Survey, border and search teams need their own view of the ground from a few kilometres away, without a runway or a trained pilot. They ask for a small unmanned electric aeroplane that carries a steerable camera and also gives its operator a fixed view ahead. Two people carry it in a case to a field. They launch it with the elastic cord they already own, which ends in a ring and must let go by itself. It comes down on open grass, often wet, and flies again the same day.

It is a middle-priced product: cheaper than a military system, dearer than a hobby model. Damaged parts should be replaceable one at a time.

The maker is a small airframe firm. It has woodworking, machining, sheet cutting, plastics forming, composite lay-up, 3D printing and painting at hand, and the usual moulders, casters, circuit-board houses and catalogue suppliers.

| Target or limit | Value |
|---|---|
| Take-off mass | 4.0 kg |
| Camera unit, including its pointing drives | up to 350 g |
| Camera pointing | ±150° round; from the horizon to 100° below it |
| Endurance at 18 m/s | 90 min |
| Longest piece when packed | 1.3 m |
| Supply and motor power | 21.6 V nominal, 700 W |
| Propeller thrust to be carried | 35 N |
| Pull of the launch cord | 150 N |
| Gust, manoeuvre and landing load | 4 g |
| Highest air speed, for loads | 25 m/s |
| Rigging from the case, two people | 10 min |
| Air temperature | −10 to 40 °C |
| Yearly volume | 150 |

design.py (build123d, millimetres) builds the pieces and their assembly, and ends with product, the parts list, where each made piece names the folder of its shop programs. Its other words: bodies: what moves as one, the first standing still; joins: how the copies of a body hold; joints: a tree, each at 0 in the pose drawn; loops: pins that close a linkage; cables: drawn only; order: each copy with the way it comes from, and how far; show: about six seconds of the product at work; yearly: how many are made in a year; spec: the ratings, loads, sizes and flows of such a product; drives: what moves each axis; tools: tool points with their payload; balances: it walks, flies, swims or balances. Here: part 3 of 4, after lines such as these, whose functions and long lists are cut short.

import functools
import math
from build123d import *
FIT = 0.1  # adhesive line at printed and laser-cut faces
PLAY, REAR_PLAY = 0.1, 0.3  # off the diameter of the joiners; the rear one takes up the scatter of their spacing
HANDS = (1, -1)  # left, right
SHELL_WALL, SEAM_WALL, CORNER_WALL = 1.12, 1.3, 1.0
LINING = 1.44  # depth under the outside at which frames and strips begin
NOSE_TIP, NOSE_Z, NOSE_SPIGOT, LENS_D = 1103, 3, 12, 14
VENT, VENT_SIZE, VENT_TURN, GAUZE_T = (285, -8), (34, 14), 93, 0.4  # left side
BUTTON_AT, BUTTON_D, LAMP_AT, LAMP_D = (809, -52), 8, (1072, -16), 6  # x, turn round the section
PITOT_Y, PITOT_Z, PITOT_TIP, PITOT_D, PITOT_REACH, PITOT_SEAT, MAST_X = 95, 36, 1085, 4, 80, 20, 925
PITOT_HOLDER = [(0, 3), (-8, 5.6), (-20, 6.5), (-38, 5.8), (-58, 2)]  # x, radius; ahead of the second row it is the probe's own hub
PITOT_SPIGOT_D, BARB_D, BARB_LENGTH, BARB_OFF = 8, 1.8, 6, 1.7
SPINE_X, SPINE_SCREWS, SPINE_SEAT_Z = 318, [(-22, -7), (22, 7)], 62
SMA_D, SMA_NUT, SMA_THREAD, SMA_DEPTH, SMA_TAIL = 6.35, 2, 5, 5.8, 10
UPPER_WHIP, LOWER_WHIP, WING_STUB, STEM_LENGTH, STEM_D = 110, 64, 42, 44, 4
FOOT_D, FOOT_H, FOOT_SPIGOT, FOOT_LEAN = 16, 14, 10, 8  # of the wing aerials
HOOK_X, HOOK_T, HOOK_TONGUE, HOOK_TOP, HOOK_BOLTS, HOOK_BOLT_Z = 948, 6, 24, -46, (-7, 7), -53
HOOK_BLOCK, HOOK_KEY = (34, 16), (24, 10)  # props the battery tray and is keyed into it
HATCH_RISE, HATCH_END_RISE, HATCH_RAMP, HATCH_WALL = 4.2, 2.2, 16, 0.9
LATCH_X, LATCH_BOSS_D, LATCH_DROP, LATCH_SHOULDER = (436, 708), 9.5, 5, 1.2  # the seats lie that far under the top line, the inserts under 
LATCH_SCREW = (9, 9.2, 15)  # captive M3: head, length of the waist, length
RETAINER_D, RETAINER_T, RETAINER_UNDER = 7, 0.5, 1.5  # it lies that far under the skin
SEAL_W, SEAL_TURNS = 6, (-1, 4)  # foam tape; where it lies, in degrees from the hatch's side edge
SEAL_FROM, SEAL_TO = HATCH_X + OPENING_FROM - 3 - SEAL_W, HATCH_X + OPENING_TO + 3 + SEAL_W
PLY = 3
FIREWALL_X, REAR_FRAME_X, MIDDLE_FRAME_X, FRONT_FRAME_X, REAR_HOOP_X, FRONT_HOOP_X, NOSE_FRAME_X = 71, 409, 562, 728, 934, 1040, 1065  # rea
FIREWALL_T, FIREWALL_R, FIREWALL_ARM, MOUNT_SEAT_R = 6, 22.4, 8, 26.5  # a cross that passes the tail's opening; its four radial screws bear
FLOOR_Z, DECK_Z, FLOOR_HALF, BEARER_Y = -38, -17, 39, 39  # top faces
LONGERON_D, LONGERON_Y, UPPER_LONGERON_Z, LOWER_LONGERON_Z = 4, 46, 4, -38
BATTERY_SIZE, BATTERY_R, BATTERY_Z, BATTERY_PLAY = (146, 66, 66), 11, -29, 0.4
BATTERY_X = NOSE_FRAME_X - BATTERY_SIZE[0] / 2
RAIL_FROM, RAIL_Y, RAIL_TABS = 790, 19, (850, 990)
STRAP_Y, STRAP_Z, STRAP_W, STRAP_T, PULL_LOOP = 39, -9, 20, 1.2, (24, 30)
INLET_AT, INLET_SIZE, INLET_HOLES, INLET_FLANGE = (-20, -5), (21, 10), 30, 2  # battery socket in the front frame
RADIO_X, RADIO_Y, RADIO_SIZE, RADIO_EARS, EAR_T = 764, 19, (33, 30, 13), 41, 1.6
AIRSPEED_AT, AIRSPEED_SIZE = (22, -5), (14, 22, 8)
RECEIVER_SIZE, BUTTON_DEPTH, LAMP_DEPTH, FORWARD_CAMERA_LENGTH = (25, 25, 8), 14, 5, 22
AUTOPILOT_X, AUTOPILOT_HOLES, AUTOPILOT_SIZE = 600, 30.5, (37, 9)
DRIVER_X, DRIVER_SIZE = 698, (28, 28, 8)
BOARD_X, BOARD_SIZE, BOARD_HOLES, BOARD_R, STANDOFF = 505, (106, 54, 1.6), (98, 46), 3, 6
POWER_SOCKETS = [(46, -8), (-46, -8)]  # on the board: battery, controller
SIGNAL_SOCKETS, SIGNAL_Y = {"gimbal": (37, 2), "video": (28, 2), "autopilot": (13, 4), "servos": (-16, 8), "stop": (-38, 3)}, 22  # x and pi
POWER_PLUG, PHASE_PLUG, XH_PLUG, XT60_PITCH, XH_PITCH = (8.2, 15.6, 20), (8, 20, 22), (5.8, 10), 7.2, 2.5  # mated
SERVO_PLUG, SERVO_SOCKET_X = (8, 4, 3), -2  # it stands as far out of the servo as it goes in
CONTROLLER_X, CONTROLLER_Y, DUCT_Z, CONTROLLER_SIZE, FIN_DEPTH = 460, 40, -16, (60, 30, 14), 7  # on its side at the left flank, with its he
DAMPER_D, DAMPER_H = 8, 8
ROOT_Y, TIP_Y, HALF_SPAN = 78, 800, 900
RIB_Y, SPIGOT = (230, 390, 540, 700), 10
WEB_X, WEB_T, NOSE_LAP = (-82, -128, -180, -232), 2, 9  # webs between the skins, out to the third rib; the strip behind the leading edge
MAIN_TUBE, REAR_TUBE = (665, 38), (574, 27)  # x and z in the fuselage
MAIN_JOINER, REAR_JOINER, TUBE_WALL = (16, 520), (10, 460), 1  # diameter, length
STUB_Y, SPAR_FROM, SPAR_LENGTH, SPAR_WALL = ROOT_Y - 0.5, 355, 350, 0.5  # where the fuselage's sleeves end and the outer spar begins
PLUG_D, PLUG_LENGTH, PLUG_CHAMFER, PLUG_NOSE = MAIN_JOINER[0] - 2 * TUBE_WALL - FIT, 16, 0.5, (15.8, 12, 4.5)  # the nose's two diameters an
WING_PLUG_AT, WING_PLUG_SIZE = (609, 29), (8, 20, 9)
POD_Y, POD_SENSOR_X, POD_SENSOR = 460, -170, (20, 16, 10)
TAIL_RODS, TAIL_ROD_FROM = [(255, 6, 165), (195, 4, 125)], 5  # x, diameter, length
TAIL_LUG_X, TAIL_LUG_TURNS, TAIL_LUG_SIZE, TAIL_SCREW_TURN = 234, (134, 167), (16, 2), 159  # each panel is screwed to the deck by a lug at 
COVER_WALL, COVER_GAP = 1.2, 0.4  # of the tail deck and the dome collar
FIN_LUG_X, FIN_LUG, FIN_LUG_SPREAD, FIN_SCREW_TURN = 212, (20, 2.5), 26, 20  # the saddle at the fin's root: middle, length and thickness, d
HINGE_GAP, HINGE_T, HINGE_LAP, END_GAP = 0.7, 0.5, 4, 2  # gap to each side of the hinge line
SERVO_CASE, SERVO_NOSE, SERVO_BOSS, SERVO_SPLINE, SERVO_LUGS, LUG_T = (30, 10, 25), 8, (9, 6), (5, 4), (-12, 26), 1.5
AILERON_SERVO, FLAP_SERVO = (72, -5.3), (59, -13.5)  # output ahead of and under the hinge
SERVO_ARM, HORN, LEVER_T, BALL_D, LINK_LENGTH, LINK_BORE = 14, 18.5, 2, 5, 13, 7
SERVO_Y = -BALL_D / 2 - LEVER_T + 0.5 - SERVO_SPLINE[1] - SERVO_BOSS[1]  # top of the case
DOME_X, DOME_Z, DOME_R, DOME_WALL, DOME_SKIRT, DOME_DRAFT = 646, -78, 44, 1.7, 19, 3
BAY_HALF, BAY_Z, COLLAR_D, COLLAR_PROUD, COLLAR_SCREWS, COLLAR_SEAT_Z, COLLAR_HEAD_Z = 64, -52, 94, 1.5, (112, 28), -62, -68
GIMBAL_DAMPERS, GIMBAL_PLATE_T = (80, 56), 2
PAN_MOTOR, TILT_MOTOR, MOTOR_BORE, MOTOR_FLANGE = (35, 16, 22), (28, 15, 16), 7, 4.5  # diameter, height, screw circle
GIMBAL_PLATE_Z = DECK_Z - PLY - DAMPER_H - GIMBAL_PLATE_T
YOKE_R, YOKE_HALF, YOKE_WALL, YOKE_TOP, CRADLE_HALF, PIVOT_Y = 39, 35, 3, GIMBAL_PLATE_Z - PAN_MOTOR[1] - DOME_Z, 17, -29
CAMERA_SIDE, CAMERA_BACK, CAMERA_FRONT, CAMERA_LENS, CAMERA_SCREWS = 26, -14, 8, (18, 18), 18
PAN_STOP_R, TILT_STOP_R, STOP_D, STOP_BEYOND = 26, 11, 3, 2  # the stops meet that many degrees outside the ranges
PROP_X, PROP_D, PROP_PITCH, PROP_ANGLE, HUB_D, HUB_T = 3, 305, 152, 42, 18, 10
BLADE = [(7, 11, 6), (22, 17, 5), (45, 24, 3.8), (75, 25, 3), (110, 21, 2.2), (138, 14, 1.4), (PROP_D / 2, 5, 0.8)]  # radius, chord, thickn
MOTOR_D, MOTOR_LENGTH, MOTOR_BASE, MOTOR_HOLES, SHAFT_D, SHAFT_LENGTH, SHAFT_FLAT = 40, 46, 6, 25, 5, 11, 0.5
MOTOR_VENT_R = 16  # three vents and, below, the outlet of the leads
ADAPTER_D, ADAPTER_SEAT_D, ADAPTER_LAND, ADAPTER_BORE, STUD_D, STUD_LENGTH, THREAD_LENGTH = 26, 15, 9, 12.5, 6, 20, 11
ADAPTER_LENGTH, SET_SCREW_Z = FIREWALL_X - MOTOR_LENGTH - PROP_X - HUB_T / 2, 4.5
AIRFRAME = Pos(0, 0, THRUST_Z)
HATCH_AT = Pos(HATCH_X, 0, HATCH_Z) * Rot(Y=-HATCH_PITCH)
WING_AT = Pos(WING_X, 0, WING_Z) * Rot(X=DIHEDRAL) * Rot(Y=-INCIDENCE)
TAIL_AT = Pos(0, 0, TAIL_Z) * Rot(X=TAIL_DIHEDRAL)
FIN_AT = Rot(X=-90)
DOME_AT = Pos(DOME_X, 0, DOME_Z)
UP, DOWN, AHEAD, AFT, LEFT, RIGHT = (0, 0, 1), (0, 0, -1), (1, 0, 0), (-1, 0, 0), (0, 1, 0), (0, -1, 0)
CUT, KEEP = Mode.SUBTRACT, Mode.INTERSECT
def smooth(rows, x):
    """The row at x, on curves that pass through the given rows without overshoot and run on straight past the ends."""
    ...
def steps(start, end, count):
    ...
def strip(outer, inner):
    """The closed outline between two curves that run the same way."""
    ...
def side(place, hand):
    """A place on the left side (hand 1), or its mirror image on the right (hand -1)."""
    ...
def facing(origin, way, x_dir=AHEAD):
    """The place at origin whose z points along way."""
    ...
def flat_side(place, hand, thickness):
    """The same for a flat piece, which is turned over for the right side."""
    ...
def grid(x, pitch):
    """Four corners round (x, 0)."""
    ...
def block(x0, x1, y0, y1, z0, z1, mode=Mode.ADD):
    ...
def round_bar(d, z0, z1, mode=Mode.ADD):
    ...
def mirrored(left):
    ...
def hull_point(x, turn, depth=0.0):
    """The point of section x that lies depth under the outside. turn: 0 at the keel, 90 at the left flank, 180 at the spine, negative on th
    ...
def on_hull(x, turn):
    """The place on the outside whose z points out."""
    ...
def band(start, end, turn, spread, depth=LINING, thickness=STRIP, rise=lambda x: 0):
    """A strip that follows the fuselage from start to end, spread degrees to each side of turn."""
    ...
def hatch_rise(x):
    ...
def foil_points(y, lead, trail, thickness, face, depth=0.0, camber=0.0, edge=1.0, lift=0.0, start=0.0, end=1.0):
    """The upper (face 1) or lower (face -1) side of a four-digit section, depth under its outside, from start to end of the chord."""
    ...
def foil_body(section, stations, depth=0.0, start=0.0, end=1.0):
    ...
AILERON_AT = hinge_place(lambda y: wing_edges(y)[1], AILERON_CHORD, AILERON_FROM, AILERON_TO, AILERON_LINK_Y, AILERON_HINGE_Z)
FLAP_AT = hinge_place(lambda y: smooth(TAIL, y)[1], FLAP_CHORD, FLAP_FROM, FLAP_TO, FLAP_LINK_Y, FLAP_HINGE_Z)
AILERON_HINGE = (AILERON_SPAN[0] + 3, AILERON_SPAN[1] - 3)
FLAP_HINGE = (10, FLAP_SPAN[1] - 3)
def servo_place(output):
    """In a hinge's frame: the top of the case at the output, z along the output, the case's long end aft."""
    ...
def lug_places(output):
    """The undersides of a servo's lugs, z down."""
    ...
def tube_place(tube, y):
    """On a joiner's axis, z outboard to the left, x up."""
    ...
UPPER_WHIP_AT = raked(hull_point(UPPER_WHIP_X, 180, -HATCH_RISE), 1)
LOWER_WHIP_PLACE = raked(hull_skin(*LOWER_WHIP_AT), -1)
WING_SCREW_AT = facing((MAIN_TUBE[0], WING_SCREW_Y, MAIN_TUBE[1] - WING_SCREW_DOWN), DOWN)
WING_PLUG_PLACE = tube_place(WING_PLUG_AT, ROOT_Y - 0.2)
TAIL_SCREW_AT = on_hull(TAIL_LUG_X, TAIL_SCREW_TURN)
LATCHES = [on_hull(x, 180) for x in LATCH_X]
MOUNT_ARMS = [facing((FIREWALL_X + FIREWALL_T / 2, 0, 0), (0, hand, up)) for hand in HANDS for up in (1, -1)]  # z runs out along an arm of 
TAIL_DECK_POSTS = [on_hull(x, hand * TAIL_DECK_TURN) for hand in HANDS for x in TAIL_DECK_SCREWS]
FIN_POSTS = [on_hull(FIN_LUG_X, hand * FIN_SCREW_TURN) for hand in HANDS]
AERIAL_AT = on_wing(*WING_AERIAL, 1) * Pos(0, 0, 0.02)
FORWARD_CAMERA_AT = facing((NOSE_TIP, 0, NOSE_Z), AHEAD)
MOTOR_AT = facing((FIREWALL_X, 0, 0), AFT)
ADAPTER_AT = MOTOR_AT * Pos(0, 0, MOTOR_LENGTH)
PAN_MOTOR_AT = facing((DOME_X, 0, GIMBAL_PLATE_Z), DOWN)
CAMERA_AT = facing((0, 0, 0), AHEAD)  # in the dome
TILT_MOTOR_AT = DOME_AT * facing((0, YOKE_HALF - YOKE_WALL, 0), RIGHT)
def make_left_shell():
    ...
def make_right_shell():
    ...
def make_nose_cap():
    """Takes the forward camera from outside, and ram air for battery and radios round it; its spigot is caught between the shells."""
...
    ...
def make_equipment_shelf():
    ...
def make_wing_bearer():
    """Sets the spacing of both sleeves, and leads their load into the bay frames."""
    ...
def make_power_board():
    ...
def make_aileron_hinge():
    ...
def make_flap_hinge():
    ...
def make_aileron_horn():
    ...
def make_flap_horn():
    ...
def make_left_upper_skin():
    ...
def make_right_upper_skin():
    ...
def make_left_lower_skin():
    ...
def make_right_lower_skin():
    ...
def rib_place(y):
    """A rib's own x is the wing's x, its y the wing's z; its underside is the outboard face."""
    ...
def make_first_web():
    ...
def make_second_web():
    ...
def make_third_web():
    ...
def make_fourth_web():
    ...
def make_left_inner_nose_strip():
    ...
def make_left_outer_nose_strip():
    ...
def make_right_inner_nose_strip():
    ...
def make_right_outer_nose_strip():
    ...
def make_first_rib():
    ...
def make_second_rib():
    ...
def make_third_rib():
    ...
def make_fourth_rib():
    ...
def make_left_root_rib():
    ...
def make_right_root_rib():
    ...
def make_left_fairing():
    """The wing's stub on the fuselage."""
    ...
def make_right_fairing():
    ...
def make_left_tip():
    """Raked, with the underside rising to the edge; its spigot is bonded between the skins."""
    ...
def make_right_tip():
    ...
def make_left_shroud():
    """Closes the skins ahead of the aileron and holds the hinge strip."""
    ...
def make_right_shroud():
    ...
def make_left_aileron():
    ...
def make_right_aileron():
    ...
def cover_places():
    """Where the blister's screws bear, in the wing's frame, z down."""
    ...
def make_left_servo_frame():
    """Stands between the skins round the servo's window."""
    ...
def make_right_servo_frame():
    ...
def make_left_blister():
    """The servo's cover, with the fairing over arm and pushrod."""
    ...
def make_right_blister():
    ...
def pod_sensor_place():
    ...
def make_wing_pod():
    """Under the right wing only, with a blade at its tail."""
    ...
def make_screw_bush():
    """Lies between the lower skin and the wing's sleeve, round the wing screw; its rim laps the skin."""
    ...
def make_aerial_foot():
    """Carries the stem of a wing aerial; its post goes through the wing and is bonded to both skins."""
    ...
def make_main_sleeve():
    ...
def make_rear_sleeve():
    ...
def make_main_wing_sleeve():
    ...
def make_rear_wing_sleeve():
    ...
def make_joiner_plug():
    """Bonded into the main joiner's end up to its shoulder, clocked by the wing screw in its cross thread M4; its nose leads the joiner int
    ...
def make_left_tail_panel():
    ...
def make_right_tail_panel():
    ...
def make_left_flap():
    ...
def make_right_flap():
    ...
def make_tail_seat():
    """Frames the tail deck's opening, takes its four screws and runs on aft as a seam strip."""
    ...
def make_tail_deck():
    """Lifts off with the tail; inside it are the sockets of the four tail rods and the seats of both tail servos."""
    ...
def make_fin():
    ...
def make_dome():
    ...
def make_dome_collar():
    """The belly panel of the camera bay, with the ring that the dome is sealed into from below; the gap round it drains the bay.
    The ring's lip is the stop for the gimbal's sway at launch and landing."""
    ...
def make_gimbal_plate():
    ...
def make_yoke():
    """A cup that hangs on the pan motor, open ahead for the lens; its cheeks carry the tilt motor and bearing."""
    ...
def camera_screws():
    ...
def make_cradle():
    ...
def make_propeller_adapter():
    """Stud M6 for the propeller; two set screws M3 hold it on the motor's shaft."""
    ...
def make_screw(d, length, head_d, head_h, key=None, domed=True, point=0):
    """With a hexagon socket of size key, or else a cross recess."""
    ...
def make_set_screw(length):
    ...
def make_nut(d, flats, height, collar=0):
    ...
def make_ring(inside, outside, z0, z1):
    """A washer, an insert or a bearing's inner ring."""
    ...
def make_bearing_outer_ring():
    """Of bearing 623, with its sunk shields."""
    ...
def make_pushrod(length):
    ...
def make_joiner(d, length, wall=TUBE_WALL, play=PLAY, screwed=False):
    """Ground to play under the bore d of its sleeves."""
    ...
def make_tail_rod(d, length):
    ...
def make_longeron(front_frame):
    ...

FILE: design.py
def make_standoff():
    with BuildPart() as standoff:
        with BuildSketch():
            RegularPolygon(2.75, 6, major_radius=False, rotation=30)
        extrude(amount=STANDOFF)
        round_bar(3, -6, 0)
        round_bar(3, STANDOFF - 4.5, STANDOFF, CUT)
    return standoff.part


def make_damper():
    with BuildPart() as damper:
        round_bar(DAMPER_D, 0, DAMPER_H)
        round_bar(3, -6, 0)
        round_bar(3, DAMPER_H - 4, DAMPER_H, CUT)
    return damper.part


def make_latch_screw():
    """A flanged screw M3 whose waist slides in its retainer."""
    head, waist, length = LATCH_SCREW
    with BuildPart() as screw:
        add(make_screw(3, length, head, 1.8, 2))
        add(make_ring(2.2, 3.2, -waist, 0), mode=CUT)
    return screw.part


def make_battery_strap():
    """From slot to slot of the rear hoop, round the battery's back, where it closes under the opening. Each end is sewn into a stop, which is bonded to the hoop."""
    back = NOSE_FRAME_X - BATTERY_SIZE[0]
    edge = lambda out: [(back - out, BATTERY_SIZE[1] / 2 - 1 + out / 2), (REAR_HOOP_X - 7 - out / 3, STRAP_Y - STRAP_T / 2 + out), (REAR_HOOP_X + PLY, STRAP_Y - STRAP_T / 2 + out)]
    run = lambda out: [*[(x, -y) for x, y in edge(out)[::-1]], *edge(out)]
    with BuildPart() as strap:
        with BuildSketch(Plane.XY.offset(STRAP_Z)):
            Polygon(*run(0), *run(STRAP_T)[::-1], align=None)
            with Locations(*[(REAR_HOOP_X + PLY, hand * STRAP_Y) for hand in HANDS]):
                RectangleRounded(4, 8, 1.5, align=(Align.MIN, Align.CENTER))
        extrude(amount=STRAP_W / 2, both=True)
    return strap.part


def make_pull_loop():
    """Webbing on the battery's back: a finger draws the battery aft and lifts it out."""
    with BuildPart() as loop:
        with BuildSketch(Plane.XZ):
            with Locations((-BATTERY_SIZE[0] / 2 - PULL_LOOP[0] / 2, BATTERY_SIZE[2] - 3 - PULL_LOOP[1] / 2)):
                RectangleRounded(*PULL_LOOP, 6)
                RectangleRounded(*[size - 2 * STRAP_T for size in PULL_LOOP], 6 - STRAP_T, mode=CUT)
        extrude(amount=8, both=True)
    return loop.part


def make_vent_screen():
    """Wire gauze that keeps spray and grit out of the cooling air; drawn plain, as it lies against the shell."""
    half = VENT_SIZE[0] / 2 + 4
    with BuildPart() as gauze:
        add(band(VENT[0] - half, VENT[0] + half, VENT_TURN, 11, SHELL_WALL + 0.17, GAUZE_T))
    return gauze.part


def hatch_edge_turn(x):
    """The turn round the section at which the hatch's side edge lies."""
    low, high = 110, 179
    while high - low > 0.01:
        turn = (low + high) / 2
        low, high = (turn, high) if (HATCH_AT.inverse() * Pos(hull_point(x, turn, -hatch_rise(x)))).position.Z < 0 else (low, turn)
    return turn


def foam_tape(stations, turns):
    """Drawn as squeezed between hatch and shell, from 4.5 to 3.3; turns(x) is where it lies round the section."""
    arc = lambda x, depth: [hull_point(x, turn, depth) for turn in turns(x)]
    with BuildPart() as tape:
        add(Solid.make_loft([strip(arc(x, HATCH_WALL - hatch_rise(x)), arc(x, 0)) for x in stations]))
    return tape.part


@functools.cache
def make_left_hatch_seal():
    return foam_tape(steps(SEAL_FROM, SEAL_TO, 16), lambda x: [hatch_edge_turn(x) + turn for turn in steps(*SEAL_TURNS, 2)])


def make_right_hatch_seal():
    return mirrored(make_left_hatch_seal())


def cross_seal(start):
    """Butts against both side seals."""
    across = lambda x: steps(hatch_edge_turn(x) + SEAL_TURNS[1], 360 - hatch_edge_turn(x) - SEAL_TURNS[1], 10)
    return foam_tape((start, start + SEAL_W), across)


def make_rear_hatch_seal():
    return cross_seal(SEAL_FROM)


def make_front_hatch_seal():
    return cross_seal(SEAL_TO - SEAL_W)


# ---------------------------------------------------------------- Motors, servos and links


def make_motor_stator():
    with BuildPart() as stator:
        round_bar(MOTOR_D, 0, MOTOR_BASE)
        round_bar(12, MOTOR_BASE, MOTOR_BASE + 3)
        round_bar(MOTOR_D - 7, MOTOR_BASE + 3, MOTOR_LENGTH - 6)
        round_bar(SHAFT_D + 0.04, 0, MOTOR_LENGTH, CUT)
        with PolarLocations(MOTOR_HOLES / 2, 4, 45):
            round_bar(3, 0, MOTOR_BASE, CUT)
        with PolarLocations(MOTOR_VENT_R, 3, -90, 270):
            round_bar(6, 0, MOTOR_BASE, CUT)
    return stator.part


def make_motor_bell():
    with BuildPart() as bell:
        round_bar(MOTOR_D, MOTOR_BASE + 0.6, MOTOR_LENGTH)
        chamfer(bell.edges().group_by(Axis.Z)[-1], 3)
        round_bar(MOTOR_D - 6, MOTOR_BASE, MOTOR_LENGTH - 4, CUT)
        with PolarLocations(15, 6):
            round_bar(3, MOTOR_LENGTH - 5, MOTOR_LENGTH, CUT)
        round_bar(9, MOTOR_LENGTH - 5.95, MOTOR_LENGTH - 3)
        round_bar(SHAFT_D - 0.02, 0.5, MOTOR_LENGTH + SHAFT_LENGTH)
        block(SHAFT_D / 2 - SHAFT_FLAT, SHAFT_D, -3, 3, MOTOR_LENGTH + 1, MOTOR_LENGTH + SHAFT_LENGTH, CUT)
    return bell.part


def make_propeller():
    """z points aft; the blades lie along y."""

    def section(y, face, depth, start, end):
        chord, thickness = smooth(BLADE, y)
        twist = min(math.degrees(math.atan(PROP_PITCH / (2 * math.pi * y))), 12 + y / 2)
        return [p.rotate(Axis.Y, twist) for p in foil_points(y, 0.45 * chord, -0.55 * chord, thickness / chord, face, depth, -0.03, 0.4, 0, start, end)]

    blade = foil_body(section, steps(BLADE[0][0], BLADE[-1][0], 16))
    with BuildPart() as propeller:
        round_bar(HUB_D, -HUB_T / 2, HUB_T / 2)
        with PolarLocations(0, 2):
            add(blade)
        round_bar(STUD_D + 0.05, -HUB_T, HUB_T, CUT)
    return propeller.part


def make_servo_case():
    long, thick, high = SERVO_CASE
    with BuildPart() as case:
        block(-SERVO_NOSE, long - SERVO_NOSE, -thick / 2, thick / 2, -high, 0)
        chamfer(case.edges(), 1)
        block(SERVO_LUGS[0] - 3, SERVO_LUGS[1] + 3, -LUG_T / 2, LUG_T / 2, -high / 2 - 3.5, -high / 2 + 3.5)
        with Locations(*[facing((x, 0, -high / 2), LEFT) for x in SERVO_LUGS]):
            round_bar(2.4, -2, 2, CUT)
        round_bar(SERVO_BOSS[0], 0, SERVO_BOSS[1])
        round_bar(SERVO_SPLINE[0] + 0.06, 0, SERVO_BOSS[1], CUT)
        with Locations((SERVO_SOCKET_X, 0, -high)):
            Box(SERVO_PLUG[0] - 0.04, SERVO_PLUG[1] - 0.04, 2 * SERVO_PLUG[2], mode=CUT)
    return case.part


def make_servo_plug():
    with BuildPart() as plug:
        Box(*SERVO_PLUG[:2], 2 * SERVO_PLUG[2])
    return plug.part


def make_servo_output():
    top = SERVO_BOSS[1] + SERVO_SPLINE[1]
    with BuildPart() as output:
        round_bar(SERVO_SPLINE[0], 0.03, top)
        round_bar(2, top - 5, top, CUT)
    return output.part


def make_servo_arm():
    top = -BALL_D / 2 - SERVO_Y
    with BuildPart() as arm:
        with BuildSketch(Plane.XY.offset(top)):
            Polygon((0, 3.5), (0, -3.5), (SERVO_ARM, -2.4), (SERVO_ARM, 2.4), align=None)
            with Locations((SERVO_ARM, 0)):
                Circle(2.6)
                Circle(1.05, mode=CUT)
        extrude(amount=-LEVER_T)
        round_bar(7.6, SERVO_BOSS[1] + 0.5, top)
        round_bar(SERVO_SPLINE[0], 0, SERVO_BOSS[1] + SERVO_SPLINE[1], CUT)
        round_bar(2.2, 0, top, CUT)
    return arm.part


def make_link_ball():
    with BuildPart() as ball:
        Sphere(BALL_D / 2 - 0.1)
        round_bar(3.2, -BALL_D / 2, BALL_D / 2)
        round_bar(2.05, -BALL_D, BALL_D, CUT)
    return ball.part


def make_link_socket():
    with BuildPart() as link:
        round_bar(7.4, -1.5, 1.5)
        with Locations(facing((0, 0, 0), AHEAD)):
            round_bar(2.8, 0, 5)
            round_bar(4, 4.6, LINK_LENGTH)
            round_bar(2, LINK_LENGTH - LINK_BORE, LINK_LENGTH, CUT)
        Sphere(BALL_D / 2 - 0.07, mode=CUT)
    return link.part


def make_gimbal_stator(size):
    d, height, screws = size
    with BuildPart() as stator:
        round_bar(d, 0, MOTOR_FLANGE)
        round_bar(d - 6, MOTOR_FLANGE, height - MOTOR_FLANGE - 0.05)
        round_bar(MOTOR_BORE + 2.06, 0, height, CUT)
        with PolarLocations(screws / 2, 4, 45):
            round_bar(2, 0, 4, CUT)
    return stator.part


def make_gimbal_rotor(size):
    d, height, screws = size
    with BuildPart() as rotor:
        round_bar(d, MOTOR_FLANGE + 0.5, height)
        round_bar(d - 5, 0, height - MOTOR_FLANGE, CUT)
        round_bar(MOTOR_BORE + 2, 0.5, height)
        round_bar(MOTOR_BORE, 0, height, CUT)
        with PolarLocations(screws / 2, 4, 45):
            round_bar(2, height - 4, height, CUT)
    return rotor.part


# ---------------------------------------------------------------- Battery, electronics and aerials


def make_unit(long, wide, high):
    """A cased unit that stands on z = 0."""
    with BuildPart() as unit:
        block(-long / 2, long / 2, -wide / 2, wide / 2, 0, high)
        chamfer(unit.edges().group_by(Axis.Z)[-1], 1)
    return unit.part


def make_battery():
    """Two tiers of three by three cells, lying lengthwise in shrink film."""
    long, wide, high = BATTERY_SIZE
    with BuildPart() as pack:
        with BuildSketch(Plane.YZ):
            RectangleRounded(wide, high, BATTERY_R, align=(Align.CENTER, Align.MIN))
        extrude(amount=long / 2, both=True)
        chamfer(pack.faces().filter_by(Axis.X).edges(), 2.5)
    return pack.part


def make_battery_socket():
    """Along z, from the middle of its housing."""
    wide, high = INLET_SIZE
    with BuildPart() as socket:
        with BuildSketch(Plane.XY.offset(PLY / 2)):
            RectangleRounded(high + 3, INLET_HOLES + 7, 3)
            screw_holes([(0, hand * INLET_HOLES / 2) for hand in HANDS], 3.2)
        extrude(amount=INLET_FLANGE)
        block(-high / 2, high / 2, -wide / 2, wide / 2, -8, 9)
        block(-high / 2 + 1, high / 2 - 1, -wide / 2 + 1, wide / 2 - 1, 0, 9, CUT)
        block(high / 2 - 2.5, high / 2, -2, 2, 0, 9)  # key
    return socket.part


def make_battery_plug():
    wide, high = INLET_SIZE
    with BuildPart() as plug:
        block(-high / 2 + 0.98, high / 2 - 0.98, -wide / 2 + 0.98, wide / 2 - 0.98, 0, 9)
        block(high / 2 - 2.6, high / 2, -2.1, 2.1, 0, 9, CUT)
        block(-high / 2, high / 2, -wide / 2, wide / 2, 9, 27)
    return plug.part


def make_wing_socket():
    high, wide, deep = WING_PLUG_SIZE
    with BuildPart() as socket:
        block(-high / 2, high / 2, -wide / 2, wide / 2, 2 - deep, 0)
        block(-high / 2 + 1, high / 2 - 1, -wide / 2 + 1, wide / 2 - 1, -5, 0, CUT)
        block(high / 2 - 2, high / 2, -2, 2, -5, 0)  # key
    return socket.part


def make_wing_plug():
    high, wide, deep = WING_PLUG_SIZE
    with BuildPart() as plug:
        block(-high / 2 + 1.1, high / 2 - 1.1, -wide / 2 + 1.1, wide / 2 - 1.1, -4.8, 0.2)
        block(high / 2 - 2.1, high / 2, -2.1, 2.1, -5, 0.2, CUT)
        block(-high / 2, high / 2, -wide / 2, wide / 2, 0.2, deep)
    return plug.part


def make_board_plug(size):
    """A keyed plug in its socket."""
    long, wide, high = size
    with BuildPart() as plug:
        block(-long / 2, long / 2, -wide / 2, wide / 2, 0, 0.6 * high)
        block(-long / 2 + 0.8, long / 2 - 0.8, -wide / 2 + 0.8, wide / 2 - 0.8, 0, high)
    return plug.part


def make_signal_plug(name):
    return make_board_plug(((SIGNAL_SOCKETS[name][1] + 1) * XH_PITCH, *XH_PLUG))


def make_motor_controller():
    long, wide, high = CONTROLLER_SIZE
    with BuildPart() as controller:
        block(-long / 2, long / 2, -wide / 2, wide / 2, 0, high)
        with GridLocations(0, 4.1, 1, 7):  # grooves of the heat sink
            block(-long / 2, long / 2, -1.5, 1.5, high - FIN_DEPTH, high, CUT)
    return controller.part


def make_autopilot():
    half = AUTOPILOT_SIZE[0] / 2
    with BuildPart() as autopilot:
        with BuildSketch():
            RectangleRounded(2 * half, 2 * half, 2.5)
            screw_holes(grid(0, (AUTOPILOT_HOLES, AUTOPILOT_HOLES)), 3.2)
        extrude(amount=1.6)
        with PolarLocations(0, 2, angular_range=180):
            block(-half, half, -11.5, 11.5, 1.6, AUTOPILOT_SIZE[1])
    return autopilot.part


def make_radio():
    with BuildPart() as radio:
        with BuildSketch():
            SlotCenterToCenter(RADIO_EARS, 7)
            screw_holes([(-RADIO_EARS / 2, 0), (RADIO_EARS / 2, 0)], 3.2)
        extrude(amount=EAR_T)
        add(make_unit(*RADIO_SIZE))
    return radio.part


def make_airspeed_sensor():
    with BuildPart() as sensor:
        add(make_unit(*AIRSPEED_SIZE))
        with Locations((0, -3), (0, 3)):  # barbs for total and static pressure
            round_bar(BARB_D, 0, AIRSPEED_SIZE[2] + 5)
    return sensor.part


def make_height_sensor():
    with BuildPart() as sensor:
        add(make_unit(*POD_SENSOR))
        with Locations((-5, 0), (5, 0)):
            round_bar(6, 0, 0.8, CUT)
    return sensor.part


def make_camera():
    """It looks along z."""
    half, rim = CAMERA_SIDE / 2, CAMERA_FRONT + CAMERA_LENS[1]
    with BuildPart() as camera:
        block(-half, half, -half, half, CAMERA_BACK, CAMERA_FRONT)
        round_bar(CAMERA_LENS[0], CAMERA_FRONT, rim)
        round_bar(CAMERA_LENS[0] - 4, rim - 1.5, rim, CUT)
        with Locations(*[CAMERA_AT.inverse() * at for at in camera_screws()]):
            round_bar(2, -6, 0, CUT)
    return camera.part


def make_forward_camera():
    with BuildPart() as camera:
        round_bar(LENS_D + 2, 0, 1.5)
        fillet(camera.edges().group_by(Axis.Z)[-1], 1)
        round_bar(LENS_D, -FORWARD_CAMERA_LENGTH, 0)
    return camera.part


def make_panel_part(d, depth):
    """A lamp or a push button: bezel and cap outside, body inside."""
    with BuildPart() as part:
        round_bar(d - 1.5, 0, 2)
        fillet(part.edges().group_by(Axis.Z)[-1], 1)
        round_bar(d + 1.6, 0, 0.7)
        round_bar(d, -depth, 0)
    return part.part


def make_pitot_tube():
    """z runs forward from its seat."""
    length = PITOT_SEAT + PITOT_REACH
    with BuildPart() as pitot:
        round_bar(PITOT_D, 0, length)
        fillet(pitot.edges().group_by(Axis.Z)[-1], 1.2)
        (_, tip), (hub, shoulder) = PITOT_HOLDER[:2]
        round_bar(PITOT_SPIGOT_D, 0, PITOT_SEAT + hub)
        with Locations((0, 0, PITOT_SEAT)):
            Cone(shoulder, tip, -hub, align=(Align.CENTER, Align.CENTER, Align.MAX))
        with Locations((BARB_OFF, 0), (-BARB_OFF, 0)):  # for total and static pressure; their ways inside are left out
            round_bar(BARB_D, -BARB_LENGTH, 0)
        round_bar(1.2, PITOT_SEAT, length, CUT)
        with Locations(facing((0, 0, length - 24), AHEAD)):  # static ports
            round_bar(0.6, -PITOT_D, -1.2, CUT)
            round_bar(0.6, 1.2, PITOT_D, CUT)
    return pitot.part


def make_aerial_base():
    """SMA bulkhead socket, thread 1/4-36."""
    with BuildPart() as base:
        with BuildSketch():
            RegularPolygon(4, 6, major_radius=False)
        extrude(amount=SMA_NUT)
        round_bar(SMA_D, -SMA_TAIL, SMA_NUT + SMA_THREAD)
    return base.part


def make_aerial_stem():
    """Rigid coaxial line that ends in an SMA thread, 1/4-36."""
    with BuildPart() as stem:
        round_bar(STEM_D, -FOOT_H - 4, STEM_LENGTH)
        round_bar(SMA_D, STEM_LENGTH, STEM_LENGTH + SMA_THREAD)
    return stem.part


def make_whip(length):
    with BuildPart() as whip:
        with BuildSketch(Plane.XZ):
            Polygon((0, 0), (4, 0), (4, 8), (3, 12), (2.4, length - 7), (3, length - 6), (3, length - 1), (2, length), (0, length), align=None)
        revolve(axis=Axis.Z)
        round_bar(SMA_D, 0, SMA_DEPTH, CUT)
    return whip.part


# ---------------------------------------------------------------- Places


def both(*places):
    """The places on the left, then their mirror images on the right."""
    return [side(place, hand) for hand in HANDS for place in places]


def spots(points, z, way=UP):
    return [facing((x, y, z), way) for x, y in points]


def screw_circle(place, motor):
    return [place * at for at in PolarLocations(motor[2] / 2, 4, 45)]


def eyes(output):
    """In a hinge's frame: the middles of the balls at the servo's arm and at the horn."""
    return Vector(output[0], 0, output[1] - SERVO_ARM), Vector(0, 0, -HORN)

def link_places(output):
    arm, lever = eyes(output)
    return [facing(arm, LEFT, lever - arm), facing(lever, LEFT, arm - lever)]


def rod_length(output):
    arm, lever = eyes(output)
    return 2 * round(((arm - lever).length - 2 * (LINK_LENGTH - LINK_BORE)) / 2 - 1)


def rod_place(output):
    arm, lever = eyes(output)
    way = (arm - lever).normalized()
    return facing((arm + lever) / 2 + way * rod_length(output) / 2, way, UP)


def each_linkage(places):
    """places(output), given in the hinge's frame, at the left and right aileron and the left and right flap."""
    return [side(hinge * place, hand) for hinge, output in LINKAGES for hand in HANDS for place in places(output)]


LEFT_WING, RIGHT_WING = both(WING_AT)
LEFT_TAIL, RIGHT_TAIL = both(TAIL_AT)
LINKAGES = [(WING_AT * AILERON_AT, AILERON_SERVO), (TAIL_AT * FLAP_AT, FLAP_SERVO)]
UPRIGHT, OVER = Rot(X=90), Rot(X=180)
HORN_AT = Pos(0, BALL_D / 2 + LEVER_T, 0) * UPRIGHT
SERVOS = each_linkage(lambda output: [servo_place(output)])
SERVO_PLUGS = [at * Pos(SERVO_SOCKET_X, 0, -SERVO_CASE[2]) * OVER for at in SERVOS]
SERVO_ARMS = each_linkage(lambda output: [servo_place(output) * Rot(Z=-90)])
ARM_SCREWS = each_linkage(lambda output: [facing((output[0], -BALL_D / 2, output[1]), LEFT)])
LINKS = each_linkage(link_places)
LINK_SCREWS = each_linkage(lambda output: [at * Pos(0, 0, BALL_D / 2 + lever) for at, lever in zip(link_places(output), (0, LEVER_T))])
LINK_NUTS = each_linkage(lambda output: [at * OVER * Pos(0, 0, BALL_D / 2 + lever) for at, lever in zip(link_places(output), (LEVER_T, 0))])
LOCK_NUTS = each_linkage(lambda output: [at * facing((LINK_LENGTH, 0, 0), AHEAD) for at in link_places(output)])
LONGERONS = lambda z: [facing((REAR_FRAME_X, hand * LONGERON_Y, z), AHEAD) for hand in HANDS]
BOARD_AT = Pos(BOARD_X, 0, FLOOR_Z + STANDOFF)
POWER_PLUGS = [BOARD_AT * Pos(x, y, BOARD_SIZE[2]) for x, y in POWER_SOCKETS]
SIGNAL_PLUGS = {name: BOARD_AT * Pos(x, SIGNAL_Y, BOARD_SIZE[2]) for name, (x, _) in SIGNAL_SOCKETS.items()}
BOARD_POSTS, AUTOPILOT_POSTS, GIMBAL_POSTS = grid(BOARD_X, BOARD_HOLES), grid(AUTOPILOT_X, (AUTOPILOT_HOLES, AUTOPILOT_HOLES)), grid(DOME_X, GIMBAL_DAMPERS)
AUTOPILOT_AT, DRIVER_AT, CONTROLLER_AT = Pos(AUTOPILOT_X, 0, DECK_Z + DAMPER_H), Pos(DRIVER_X, 0, DECK_Z), facing((CONTROLLER_X, CONTROLLER_Y, DUCT_Z), LEFT)
PHASE_PLUG_AT = CONTROLLER_AT * Pos(6 - CONTROLLER_SIZE[0] / 2, 0, 0) * OVER
CONTROL_RADIO_AT, VIDEO_RADIO_AT = both(Pos(RADIO_X, RADIO_Y, FLOOR_Z + STANDOFF))
BATTERY_AT, INLET_PLACE, AIRSPEED_PLACE = Pos(BATTERY_X, 0, BATTERY_Z), facing((FRONT_FRAME_X + PLY / 2, *INLET_AT), AHEAD), facing((FRONT_FRAME_X + PLY, *AIRSPEED_AT), AHEAD)
RECEIVER_AT = on_hull(SPINE_X, 180) * Pos(0, 0, FIT)
PITOT_AT = facing((PITOT_TIP - PITOT_REACH - PITOT_SEAT, PITOT_Y, PITOT_Z), AHEAD)
AERIAL_FEET = both(WING_AT * AERIAL_AT)
AERIAL_STEMS = [at * Rot(Y=FOOT_LEAN) * Pos(0, 0, FOOT_H) for at in AERIAL_FEET]
SPINE_POSTS = spots([(SPINE_X + x, y) for x, y in SPINE_SCREWS], SPINE_SEAT_Z)
HEIGHT_SENSOR_AT = side(WING_AT * pod_sensor_place(), -1)
PROPELLER_AT = facing((PROP_X, 0, 0), AFT) * Rot(Z=-PROP_ANGLE)
BEARING_AT = DOME_AT * facing((0, PIVOT_Y, 0), RIGHT)
HOOK_BOLTS_AT = [facing((HOOK_X + x, HOOK_BLOCK[1] / 2, HOOK_BOLT_Z), LEFT) for x in HOOK_BOLTS]
COLLAR_POSTS = grid(DOME_X, COLLAR_SCREWS)
WEBS = [[flat_side(WING_AT * frame_place(x - WEB_T / 2), hand, WEB_T) for hand in HANDS] for x in WEB_X]
LATCH_SCREWS = [at * Pos(0, 0, HATCH_RISE) for at in LATCHES]
TAIL_SCREWS = both(TAIL_SCREW_AT * Pos(0, 0, FIT + TAIL_LUG_SIZE[1]))
STOP_SCREW_AT = Pos(DOME_X - PAN_STOP_R, 0, GIMBAL_PLATE_Z + GIMBAL_PLATE_T)
INLET_POSTS = [INLET_PLACE * Pos(0, hand * INLET_HOLES / 2, 0) for hand in HANDS]

# Standard parts: the places of each use, in the order of their copies
TAPPING_SCREWS = {"servos": each_linkage(lug_places), "blisters": both(*[WING_AT * at for at in cover_places()])}
M2_SCREWS = {"arms": ARM_SCREWS, "plate": screw_circle(PAN_MOTOR_AT * OVER * Pos(0, 0, GIMBAL_PLATE_T), PAN_MOTOR), "yoke": screw_circle(PAN_MOTOR_AT * Pos(0, 0, PAN_MOTOR[1] + 2), PAN_MOTOR),
             "cradle": screw_circle(TILT_MOTOR_AT * Pos(0, 0, TILT_MOTOR[1] + 2), TILT_MOTOR), "camera": [DOME_AT * at for at in camera_screws()]}
CHEEK_SCREWS = screw_circle(TILT_MOTOR_AT * OVER * Pos(0, 0, YOKE_WALL), TILT_MOTOR)
SHORT_SCREWS = {"board": spots(BOARD_POSTS, FLOOR_Z + STANDOFF + BOARD_SIZE[2]), "autopilot": spots(AUTOPILOT_POSTS, DECK_Z + DAMPER_H + 1.6), "gimbal": spots(GIMBAL_POSTS, GIMBAL_PLATE_Z, DOWN),
                "radios": spots(radio_posts(), FLOOR_Z + STANDOFF + EAR_T), "tail deck": TAIL_DECK_POSTS}
BUTTON_SCREWS = {"pivot": [BEARING_AT * Pos(0, 0, 4)], "inlet": [at * Pos(0, 0, PLY / 2 + INLET_FLANGE) for at in INLET_POSTS],
                 "fin": [at * Pos(0, 0, FIT + FIN_LUG[1]) for at in FIN_POSTS]}
MOUNT_SCREWS = {"motor": [MOTOR_AT * at * OVER * Pos(0, 0, FIREWALL_T) for at in PolarLocations(MOTOR_HOLES / 2, 4, 45)], "firewall": [at * Pos(0, 0, MOUNT_SEAT_R) for at in MOUNT_ARMS]}
NUTS = {"board": spots(BOARD_POSTS, FLOOR_Z - PLY, DOWN), "autopilot": spots(AUTOPILOT_POSTS, DECK_Z - PLY, DOWN), "gimbal": spots(GIMBAL_POSTS, DECK_Z),
        "hook": hook_nuts(), "radios": spots(radio_posts(), FLOOR_Z - PLY, DOWN), "inlet": [at * OVER * Pos(0, 0, PLY / 2) for at in INLET_POSTS],
        "stop": [STOP_SCREW_AT * OVER * Pos(0, 0, GIMBAL_PLATE_T)]}
STANDOFFS = {"board": spots(BOARD_POSTS, FLOOR_Z), "radios": spots(radio_posts(), FLOOR_Z)}
INSERTS = {"hatch": [at * OVER * Pos(0, 0, LATCH_DROP + LATCH_SHOULDER + 4) for at in LATCHES], "collar": spots(COLLAR_POSTS, COLLAR_SEAT_Z, DOWN), "tail": both(TAIL_SCREW_AT),
           "pivot": [BEARING_AT], "tail deck": [at * Pos(0, 0, -COVER_WALL - FIT) for at in TAIL_DECK_POSTS],
           "fin": [at * Pos(0, 0, -LINING - FIT) for at in FIN_POSTS]}
DAMPERS, SOFT_DAMPERS = spots(GIMBAL_POSTS, DECK_Z - PLY, DOWN), spots(AUTOPILOT_POSTS, DECK_Z)
ADAPTER_SCREWS = [ADAPTER_AT * facing((hand * (reach + 10), 0, SET_SCREW_Z), (hand, 0, 0)) for hand, reach in zip(HANDS, (SHAFT_D / 2 - SHAFT_FLAT, SHAFT_D / 2 - 0.01))]


def everywhere(uses):
    return [place for places in uses.values() for place in places]


if __name__ == "__main__":
    assembly = Compound(children=[
        AIRFRAME * make_left_shell(),  # Left shell-1
        AIRFRAME * make_right_shell(),  # Right shell-1
        AIRFRAME * make_nose_cap(),  # Nose cap-1
        AIRFRAME * HATCH_AT * make_hatch(),  # Hatch-1
        AIRFRAME * make_rear_hatch_rib(),  # Rear hatch rib-1
        AIRFRAME * make_front_hatch_rib(),  # Front hatch rib-1
        AIRFRAME * make_hatch_tongue(),  # Hatch tongue-1
        AIRFRAME * make_left_hatch_seal(),  # Left hatch seal-1
        AIRFRAME * make_right_hatch_seal(),  # Right hatch seal-1
        AIRFRAME * make_rear_hatch_seal(),  # Rear hatch seal-1
        AIRFRAME * make_front_hatch_seal(),  # Front hatch seal-1
        AIRFRAME * make_vent_screen(),  # Vent screen-1
        AIRFRAME * make_air_duct(),  # Air duct-1
        AIRFRAME * make_rear_latch_block(),  # Rear latch block-1
        AIRFRAME * make_latch_block(),  # Latch block-1
        AIRFRAME * make_nose_spine(),  # Nose spine-1
        AIRFRAME * make_tail_spine(),  # Tail spine-1
        AIRFRAME * make_front_keel(),  # Front keel-1
        AIRFRAME * make_rear_keel(),  # Rear keel-1
        AIRFRAME * make_fin_seat(),  # Fin seat-1
        AIRFRAME * FIN_AT * make_fin(),  # Fin-1
        AIRFRAME * Pos(HOOK_X, HOOK_T / 2, 0) * UPRIGHT * make_tow_hook(),  # Tow hook-1
        AIRFRAME * make_pitot_mast(),  # Pitot mast-1
        AIRFRAME * make_spine_fitting(),  # Spine fitting-1
        AIRFRAME * frame_place(FIREWALL_X) * make_firewall(),  # Firewall-1
        AIRFRAME * make_firewall_ring(),  # Firewall ring-1
        AIRFRAME * frame_place(REAR_FRAME_X) * make_rear_frame(),  # Rear frame-1
        AIRFRAME * frame_place(MIDDLE_FRAME_X) * make_middle_frame(),  # Middle frame-1
        AIRFRAME * frame_place(FRONT_FRAME_X) * make_front_frame(),  # Front frame-1
        AIRFRAME * frame_place(REAR_HOOP_X) * make_rear_hoop(),  # Rear hoop-1
        AIRFRAME * frame_place(FRONT_HOOP_X) * make_front_hoop(),  # Front hoop-1
        AIRFRAME * frame_place(NOSE_FRAME_X) * make_nose_frame(),  # Nose frame-1
        AIRFRAME * Pos(0, 0, FLOOR_Z - PLY) * make_battery_tray(),  # Battery tray-1
        *[AIRFRAME * flat_side(Pos(0, RAIL_Y + PLY / 2, 0) * UPRIGHT, hand, PLY) * make_battery_rail() for hand in HANDS],  # Battery rail
        AIRFRAME * Pos(0, 0, DECK_Z - PLY) * make_gimbal_deck(),  # Gimbal deck-1
        AIRFRAME * Pos(0, 0, FLOOR_Z - PLY) * make_equipment_shelf(),  # Equipment shelf-1
        *[AIRFRAME * flat_side(Pos(0, BEARER_Y + PLY, 0) * UPRIGHT, hand, PLY) * make_wing_bearer() for hand in HANDS],  # Wing bearer
        *[AIRFRAME * at * make_longeron(FRONT_HOOP_X) for at in LONGERONS(UPPER_LONGERON_Z)],  # Upper longeron
        *[AIRFRAME * at * make_longeron(FRONT_FRAME_X) for at in LONGERONS(LOWER_LONGERON_Z)],  # Lower longeron
        AIRFRAME * tube_place(MAIN_TUBE, -STUB_Y) * make_main_sleeve(),  # Main sleeve-1
        AIRFRAME * tube_place(REAR_TUBE, -STUB_Y) * make_rear_sleeve(),  # Rear sleeve-1
        AIRFRAME * tube_place(MAIN_TUBE, -MAIN_JOINER[1] / 2) * make_joiner(*MAIN_JOINER, screwed=True),  # Main joiner-1
        AIRFRAME * tube_place(REAR_TUBE, -REAR_JOINER[1] / 2) * make_joiner(*REAR_JOINER, play=REAR_PLAY),  # Rear joiner-1
        *[AIRFRAME * at * make_joiner_plug() for at in both(tube_place(MAIN_TUBE, MAIN_JOINER[1] / 2 - PLUG_LENGTH))],  # Joiner plug
        AIRFRAME * LEFT_WING * make_left_fairing(),  # Left fairing-1
        AIRFRAME * RIGHT_WING * make_right_fairing(),  # Right fairing-1
        AIRFRAME * LEFT_WING * make_left_upper_skin(),  # Left upper skin-1
        AIRFRAME * RIGHT_WING * make_right_upper_skin(),  # Right upper skin-1
        AIRFRAME * LEFT_WING * make_left_lower_skin(),  # Left lower skin-1
        AIRFRAME * RIGHT_WING * make_right_lower_skin(),  # Right lower skin-1
        AIRFRAME * LEFT_WING * make_left_root_rib(),  # Left root rib-1
        AIRFRAME * RIGHT_WING * make_right_root_rib(),  # Right root rib-1
        *[AIRFRAME * flat_side(WING_AT * rib_place(RIB_Y[0]), hand, PLY) * make_first_rib() for hand in HANDS],  # First rib
        *[AIRFRAME * flat_side(WING_AT * rib_place(RIB_Y[1]), hand, PLY) * make_second_rib() for hand in HANDS],  # Second rib
        *[AIRFRAME * flat_side(WING_AT * rib_place(RIB_Y[2]), hand, PLY) * make_third_rib() for hand in HANDS],  # Third rib
        *[AIRFRAME * flat_side(WING_AT * rib_place(RIB_Y[3]), hand, PLY) * make_fourth_rib() for hand in HANDS],  # Fourth rib
        *[AIRFRAME * at * make_first_web() for at in WEBS[0]],  # First web
        *[AIRFRAME * at * make_second_web() for at in WEBS[1]],  # Second web
        *[AIRFRAME * at * make_third_web() for at in WEBS[2]],  # Third web
        *[AIRFRAME * at * make_fourth_web() for at in WEBS[3]],  # Fourth web
        AIRFRAME * LEFT_WING * make_left_inner_nose_strip(),  # Left inner nose strip-1
        AIRFRAME * RIGHT_WING * make_right_inner_nose_strip(),  # Right inner nose strip-1
        AIRFRAME * LEFT_WING * make_left_outer_nose_strip(),  # Left outer nose strip-1
        AIRFRAME * RIGHT_WING * make_right_outer_nose_strip(),  # Right outer nose strip-1
        *[AIRFRAME * at * make_main_wing_sleeve() for at in both(tube_place(MAIN_TUBE, ROOT_Y))],  # Main wing sleeve
        *[AIRFRAME * at * make_rear_wing_sleeve() for at in both(tube_place(REAR_TUBE, ROOT_Y))],  # Rear wing sleeve
        *[AIRFRAME * at * make_joiner(MAIN_JOINER[0], SPAR_LENGTH, SPAR_WALL) for at in both(tube_place(MAIN_TUBE, SPAR_FROM))],  # Outer spar
        *[AIRFRAME * at * make_screw_bush() for at in both(WING_SCREW_AT)],  # Screw bush
        AIRFRAME * LEFT_WING * make_left_tip(),  # Left tip-1
        AIRFRAME * RIGHT_WING * make_right_tip(),  # Right tip-1
        AIRFRAME * LEFT_WING * make_left_shroud(),  # Left shroud-1
        AIRFRAME * RIGHT_WING * make_right_shroud(),  # Right shroud-1
        AIRFRAME * LEFT_WING * make_left_aileron(),  # Left aileron-1
        AIRFRAME * RIGHT_WING * make_right_aileron(),  # Right aileron-1
        AIRFRAME * LEFT_WING * make_left_servo_frame(),  # Left servo frame-1
        AIRFRAME * RIGHT_WING * make_right_servo_frame(),  # Right servo frame-1
        AIRFRAME * LEFT_WING * make_left_blister(),  # Left blister-1
        AIRFRAME * RIGHT_WING * make_right_blister(),  # Right blister-1
        AIRFRAME * RIGHT_WING * make_wing_pod(),  # Wing pod-1
        *[AIRFRAME * at * make_aerial_foot() for at in AERIAL_FEET],  # Aerial foot
        *[AIRFRAME * at * make_aileron_hinge() for at in both(WING_AT * AILERON_AT * Pos(0, sum(AILERON_HINGE) / 2, -HINGE_T / 2))],  # Aileron hinge
        *[AIRFRAME * flat_side(WING_AT * AILERON_AT * HORN_AT, hand, LEVER_T) * make_aileron_horn() for hand in HANDS],  # Aileron horn
        AIRFRAME * make_tail_seat(),  # Tail seat-1
        AIRFRAME * make_tail_deck(),  # Tail deck-1
        AIRFRAME * LEFT_TAIL * make_left_tail_panel(),  # Left tail panel-1
        AIRFRAME * RIGHT_TAIL * make_right_tail_panel(),  # Right tail panel-1
        AIRFRAME * LEFT_TAIL * make_left_flap(),  # Left flap-1
        AIRFRAME * RIGHT_TAIL * make_right_flap(),  # Right flap-1
        *[AIRFRAME * at * make_tail_rod(*TAIL_RODS[0][1:]) for at in both(TAIL_AT * facing((TAIL_RODS[0][0], TAIL_ROD_FROM, 0), LEFT))],  # Front tail rod
        *[AIRFRAME * at * make_tail_rod(*TAIL_RODS[1][1:]) for at in both(TAIL_AT * facing((TAIL_RODS[1][0], TAIL_ROD_FROM, 0), LEFT))],  # Rear tail rod
        *[AIRFRAME * at * make_flap_hinge() for at in both(TAIL_AT * FLAP_AT * Pos(0, sum(FLAP_HINGE) / 2, -HINGE_T / 2))],  # Flap hinge
        *[AIRFRAME * flat_side(TAIL_AT * FLAP_AT * HORN_AT, hand, LEVER_T) * make_flap_horn() for hand in HANDS],  # Flap horn
        *[AIRFRAME * at * make_servo_case() for at in SERVOS],  # Servo case
        *[AIRFRAME * at * make_servo_output() for at in SERVOS],  # Servo output
        *[AIRFRAME * at * make_servo_plug() for at in SERVO_PLUGS],  # Servo plug
        *[AIRFRAME * at * make_servo_arm() for at in SERVO_ARMS],  # Servo arm
        *[AIRFRAME * at * make_link_ball() for at in LINKS],  # Link ball
        *[AIRFRAME * at * make_link_socket() for at in LINKS],  # Link socket
        *[AIRFRAME * at * make_pushrod(rod_length(AILERON_SERVO)) for at in both(WING_AT * AILERON_AT * rod_place(AILERON_SERVO))],  # Aileron pushrod
        *[AIRFRAME * at * make_pushrod(rod_length(FLAP_SERVO)) for at in both(TAIL_AT * FLAP_AT * rod_place(FLAP_SERVO))],  # Flap pushrod
        AIRFRAME * MOTOR_AT * make_motor_stator(),  # Motor stator-1
        AIRFRAME * MOTOR_AT * make_motor_bell(),  # Motor bell-1
        AIRFRAME * ADAPTER_AT * make_propeller_adapter(),  # Propeller adapter-1
        AIRFRAME * PROPELLER_AT * make_propeller(),  # Propeller-1
        AIRFRAME * PROPELLER_AT * Pos(0, 0, HUB_T / 2) * make_ring(6.4, 12, 0, 1.6),  # Propeller washer-1
        AIRFRAME * PROPELLER_AT * Pos(0, 0, HUB_T / 2 + 1.6) * make_nut(STUD_D, 10, 5.2, 1.8),  # Propeller nut-1
        AIRFRAME * DOME_AT * make_dome(),  # Dome-1
        AIRFRAME * make_dome_collar(),  # Dome collar-1
        AIRFRAME * Pos(DOME_X, 0, GIMBAL_PLATE_Z) * make_gimbal_plate(),  # Gimbal plate-1
        AIRFRAME * PAN_MOTOR_AT * make_gimbal_stator(PAN_MOTOR),  # Pan stator-1
        AIRFRAME * PAN_MOTOR_AT * make_gimbal_rotor(PAN_MOTOR),  # Pan rotor-1
        AIRFRAME * DOME_AT * make_yoke(),  # Yoke-1
        AIRFRAME * TILT_MOTOR_AT * make_gimbal_stator(TILT_MOTOR),  # Tilt stator-1
        AIRFRAME * TILT_MOTOR_AT * make_gimbal_rotor(TILT_MOTOR),  # Tilt rotor-1
        AIRFRAME * BEARING_AT * make_ring(3, 5.2, 0, 4),  # Bearing inner ring-1
        AIRFRAME * BEARING_AT * make_bearing_outer_ring(),  # Bearing outer ring-1
        AIRFRAME * DOME_AT * make_cradle(),  # Cradle-1
        AIRFRAME * DOME_AT * CAMERA_AT * make_camera(),  # Camera-1
        AIRFRAME * BATTERY_AT * make_battery(),  # Battery-1
        AIRFRAME * BATTERY_AT * make_pull_loop(),  # Pull loop-1
        AIRFRAME * make_battery_strap(),  # Battery strap-1
        AIRFRAME * INLET_PLACE * make_battery_socket(),  # Battery socket-1
        AIRFRAME * INLET_PLACE * make_battery_plug(),  # Battery plug-1
        AIRFRAME * BOARD_AT * make_power_board(),  # Power board-1
        *[AIRFRAME * at * make_board_plug(POWER_PLUG) for at in POWER_PLUGS],  # Power connector
        *[AIRFRAME * SIGNAL_PLUGS[name] * make_signal_plug(name) for name in ("gimbal", "video")],  # Rail connector
        AIRFRAME * SIGNAL_PLUGS["autopilot"] * make_signal_plug("autopilot"),  # Autopilot connector-1
        AIRFRAME * SIGNAL_PLUGS["servos"] * make_signal_plug("servos"),  # Servo connector-1
        AIRFRAME * SIGNAL_PLUGS["stop"] * make_signal_plug("stop"),  # Stop connector-1
        AIRFRAME * CONTROLLER_AT * make_motor_controller(),  # Motor controller-1
        AIRFRAME * PHASE_PLUG_AT * make_board_plug(PHASE_PLUG),  # Phase connector-1
        AIRFRAME * AUTOPILOT_AT * make_autopilot(),  # Autopilot-1
        AIRFRAME * DRIVER_AT * make_unit(*DRIVER_SIZE),  # Gimbal driver-1
        AIRFRAME * CONTROL_RADIO_AT * make_radio(),  # Control radio-1
        AIRFRAME * VIDEO_RADIO_AT * make_radio(),  # Video radio-1
        AIRFRAME * AIRSPEED_PLACE * make_airspeed_sensor(),  # Airspeed sensor-1
        AIRFRAME * RECEIVER_AT * make_unit(*RECEIVER_SIZE),  # Satellite receiver-1
        AIRFRAME * HEIGHT_SENSOR_AT * make_height_sensor(),  # Height sensor-1
        AIRFRAME * FORWARD_CAMERA_AT * make_forward_camera(),  # Forward camera-1
        AIRFRAME * on_hull(*LAMP_AT) * make_panel_part(LAMP_D, LAMP_DEPTH),  # Lamp-1
        AIRFRAME * on_hull(*BUTTON_AT) * make_panel_part(BUTTON_D, BUTTON_DEPTH),  # Arming button-1
        AIRFRAME * PITOT_AT * make_pitot_tube(),  # Pitot tube-1
        *[AIRFRAME * at * make_wing_socket() for at in both(WING_PLUG_PLACE)],  # Wing socket
        *[AIRFRAME * at * make_wing_plug() for at in both(WING_PLUG_PLACE)],  # Wing plug
        *[AIRFRAME * at * make_aerial_base() for at in (UPPER_WHIP_AT, LOWER_WHIP_PLACE)],  # Aerial base
        AIRFRAME * UPPER_WHIP_AT * Pos(0, 0, SMA_NUT) * make_whip(UPPER_WHIP),  # Upper whip-1
        AIRFRAME * LOWER_WHIP_PLACE * Pos(0, 0, SMA_NUT) * make_whip(LOWER_WHIP),  # Lower whip-1
        *[AIRFRAME * at * make_aerial_stem() for at in AERIAL_STEMS],  # Aerial stem
        *[AIRFRAME * at * Pos(0, 0, STEM_LENGTH + SMA_THREAD - SMA_DEPTH) * make_whip(WING_STUB) for at in AERIAL_STEMS],  # Wing aerial
        *[AIRFRAME * at * make_standoff() for at in everywhere(STANDOFFS)],  # Standoff
        *[AIRFRAME * at * make_damper() for at in DAMPERS],  # Damper
        *[AIRFRAME * at * make_damper() for at in SOFT_DAMPERS],  # Soft damper
        *[AIRFRAME * at * make_screw(2.2, 6.5, 4.2, 1.83, point=1.76) for at in everywhere(TAPPING_SCREWS)],  # Tapping screw
        *[AIRFRAME * at * make_screw(2.2, 19, 4.2, 1.83, point=1.76) for at in SPINE_POSTS],  # Spine screw
        *[AIRFRAME * at * make_screw(2, 5, 4, 1.6) for at in everywhere(M2_SCREWS)],  # Pan screw
        *[AIRFRAME * at * make_screw(2, 6, 4, 1.6) for at in CHEEK_SCREWS],  # Cheek screw
        *[AIRFRAME * at * make_screw(2, 10, 4, 1.6) for at in LINK_SCREWS],  # Link screw
        *[AIRFRAME * at * make_nut(2, 4, 1.6) for at in LINK_NUTS + LOCK_NUTS],  # Link nut
        *[AIRFRAME * at * make_screw(3, 5, 5.7, 1.65, 2) for at in everywhere(SHORT_SCREWS)],  # Short screw
        *[AIRFRAME * at * make_screw(3, 8, 5.7, 1.65, 2) for at in everywhere(BUTTON_SCREWS)],  # Button screw
        *[AIRFRAME * at * make_screw(3, 10, 5.7, 1.65, 2) for at in everywhere(MOUNT_SCREWS)],  # Mount screw
        *[AIRFRAME * at * make_latch_screw() for at in LATCH_SCREWS],  # Latch screw
        *[AIRFRAME * at * make_ring(2.3, RETAINER_D, -HATCH_WALL - RETAINER_UNDER - RETAINER_T, -HATCH_WALL - RETAINER_UNDER) for at in LATCH_SCREWS],  # Retainer
        AIRFRAME * STOP_SCREW_AT * make_screw(3, 10, 5.5, 3, 2.5, domed=False),  # Stop screw-1
        *[AIRFRAME * at * make_screw(3, 10, 5.5, 3, 2.5, domed=False) for at in spots(COLLAR_POSTS, COLLAR_HEAD_Z, DOWN)],  # Collar screw
        *[AIRFRAME * at * make_screw(3, 16, 5.5, 3, 2.5, domed=False) for at in HOOK_BOLTS_AT],  # Hook bolt
        *[AIRFRAME * at * make_screw(4, 20, 7.6, 2.2, 2.5) for at in both(WING_SCREW_AT)],  # Wing screw
        *[AIRFRAME * at * make_set_screw(10) for at in ADAPTER_SCREWS],  # Adapter screw
        *[AIRFRAME * at * make_screw(3, 6, 5.7, 1.65, 2) for at in TAIL_SCREWS],  # Tail screw
        *[AIRFRAME * at * make_nut(3, 5.5, 2.4) for at in everywhere(NUTS)],  # Nut
        *[AIRFRAME * at * make_ring(3, 4, -4, 0) for at in everywhere(INSERTS)],  # Insert
    ])


# ---------------------------------------------------------------- The product

PAINT = "#a9c4bc paint"
SIDES = ("Left", "Right")
COUNTED = ("First", "Second", "Third", "Fourth")
SURFACES = ("left aileron", "right aileron", "left flap", "right flap")
SERVO_STALL, SERVO_LASTING, SERVO_SPEED = 0.5, 0.2, 400  # N m and degrees a second at the output


def spot(place, x=0, y=0, z=0):
    return (place * Pos(x, y, z)).position


def point(at):
    """A point of the aircraft, counted from the floor."""
    return [round(v, 3) for v in spot(AIRFRAME, *at)]


def way(place, direction=UP, length=1):
    return [round(v * length, 5) for v in spot(place, *direction) - place.position]


def made(material, finish, *names):
    return {name: {"folder": name.lower().replace(" ", "_"), "material": material, "finish": finish} for name in names}


def pair(*names):
    return [f"{hand} {name}" for name in names for hand in SIDES]


def bought(name, material, finish, grams, *threads):
    return {"bought": name, "material": material, "finish": finish, "grams": grams, **({"threads": list(threads)} if threads else {})}


def thread(d, pitch, place, depth, male=False):
    """From place along its z."""
    return {"male": male, "d": d, "pitch": pitch, "from": [round(v, 3) for v in spot(place)], "to": [round(v, 3) for v in spot(place, z=depth)]}


def copies(name, uses, use):
    """The copies of a standard part that serve one use."""
    first = sum(len(uses[earlier]) for earlier in list(uses)[:list(uses).index(use)])
    return [f"{name}-{first + k + 1}" for k in range(len(uses[use]))]


def numbered(name, *numbers):
    return [f"{name}-{n}" for n in numbers]


def joined(how, copy, *others):
    return [[copy, other, how] for other in others]
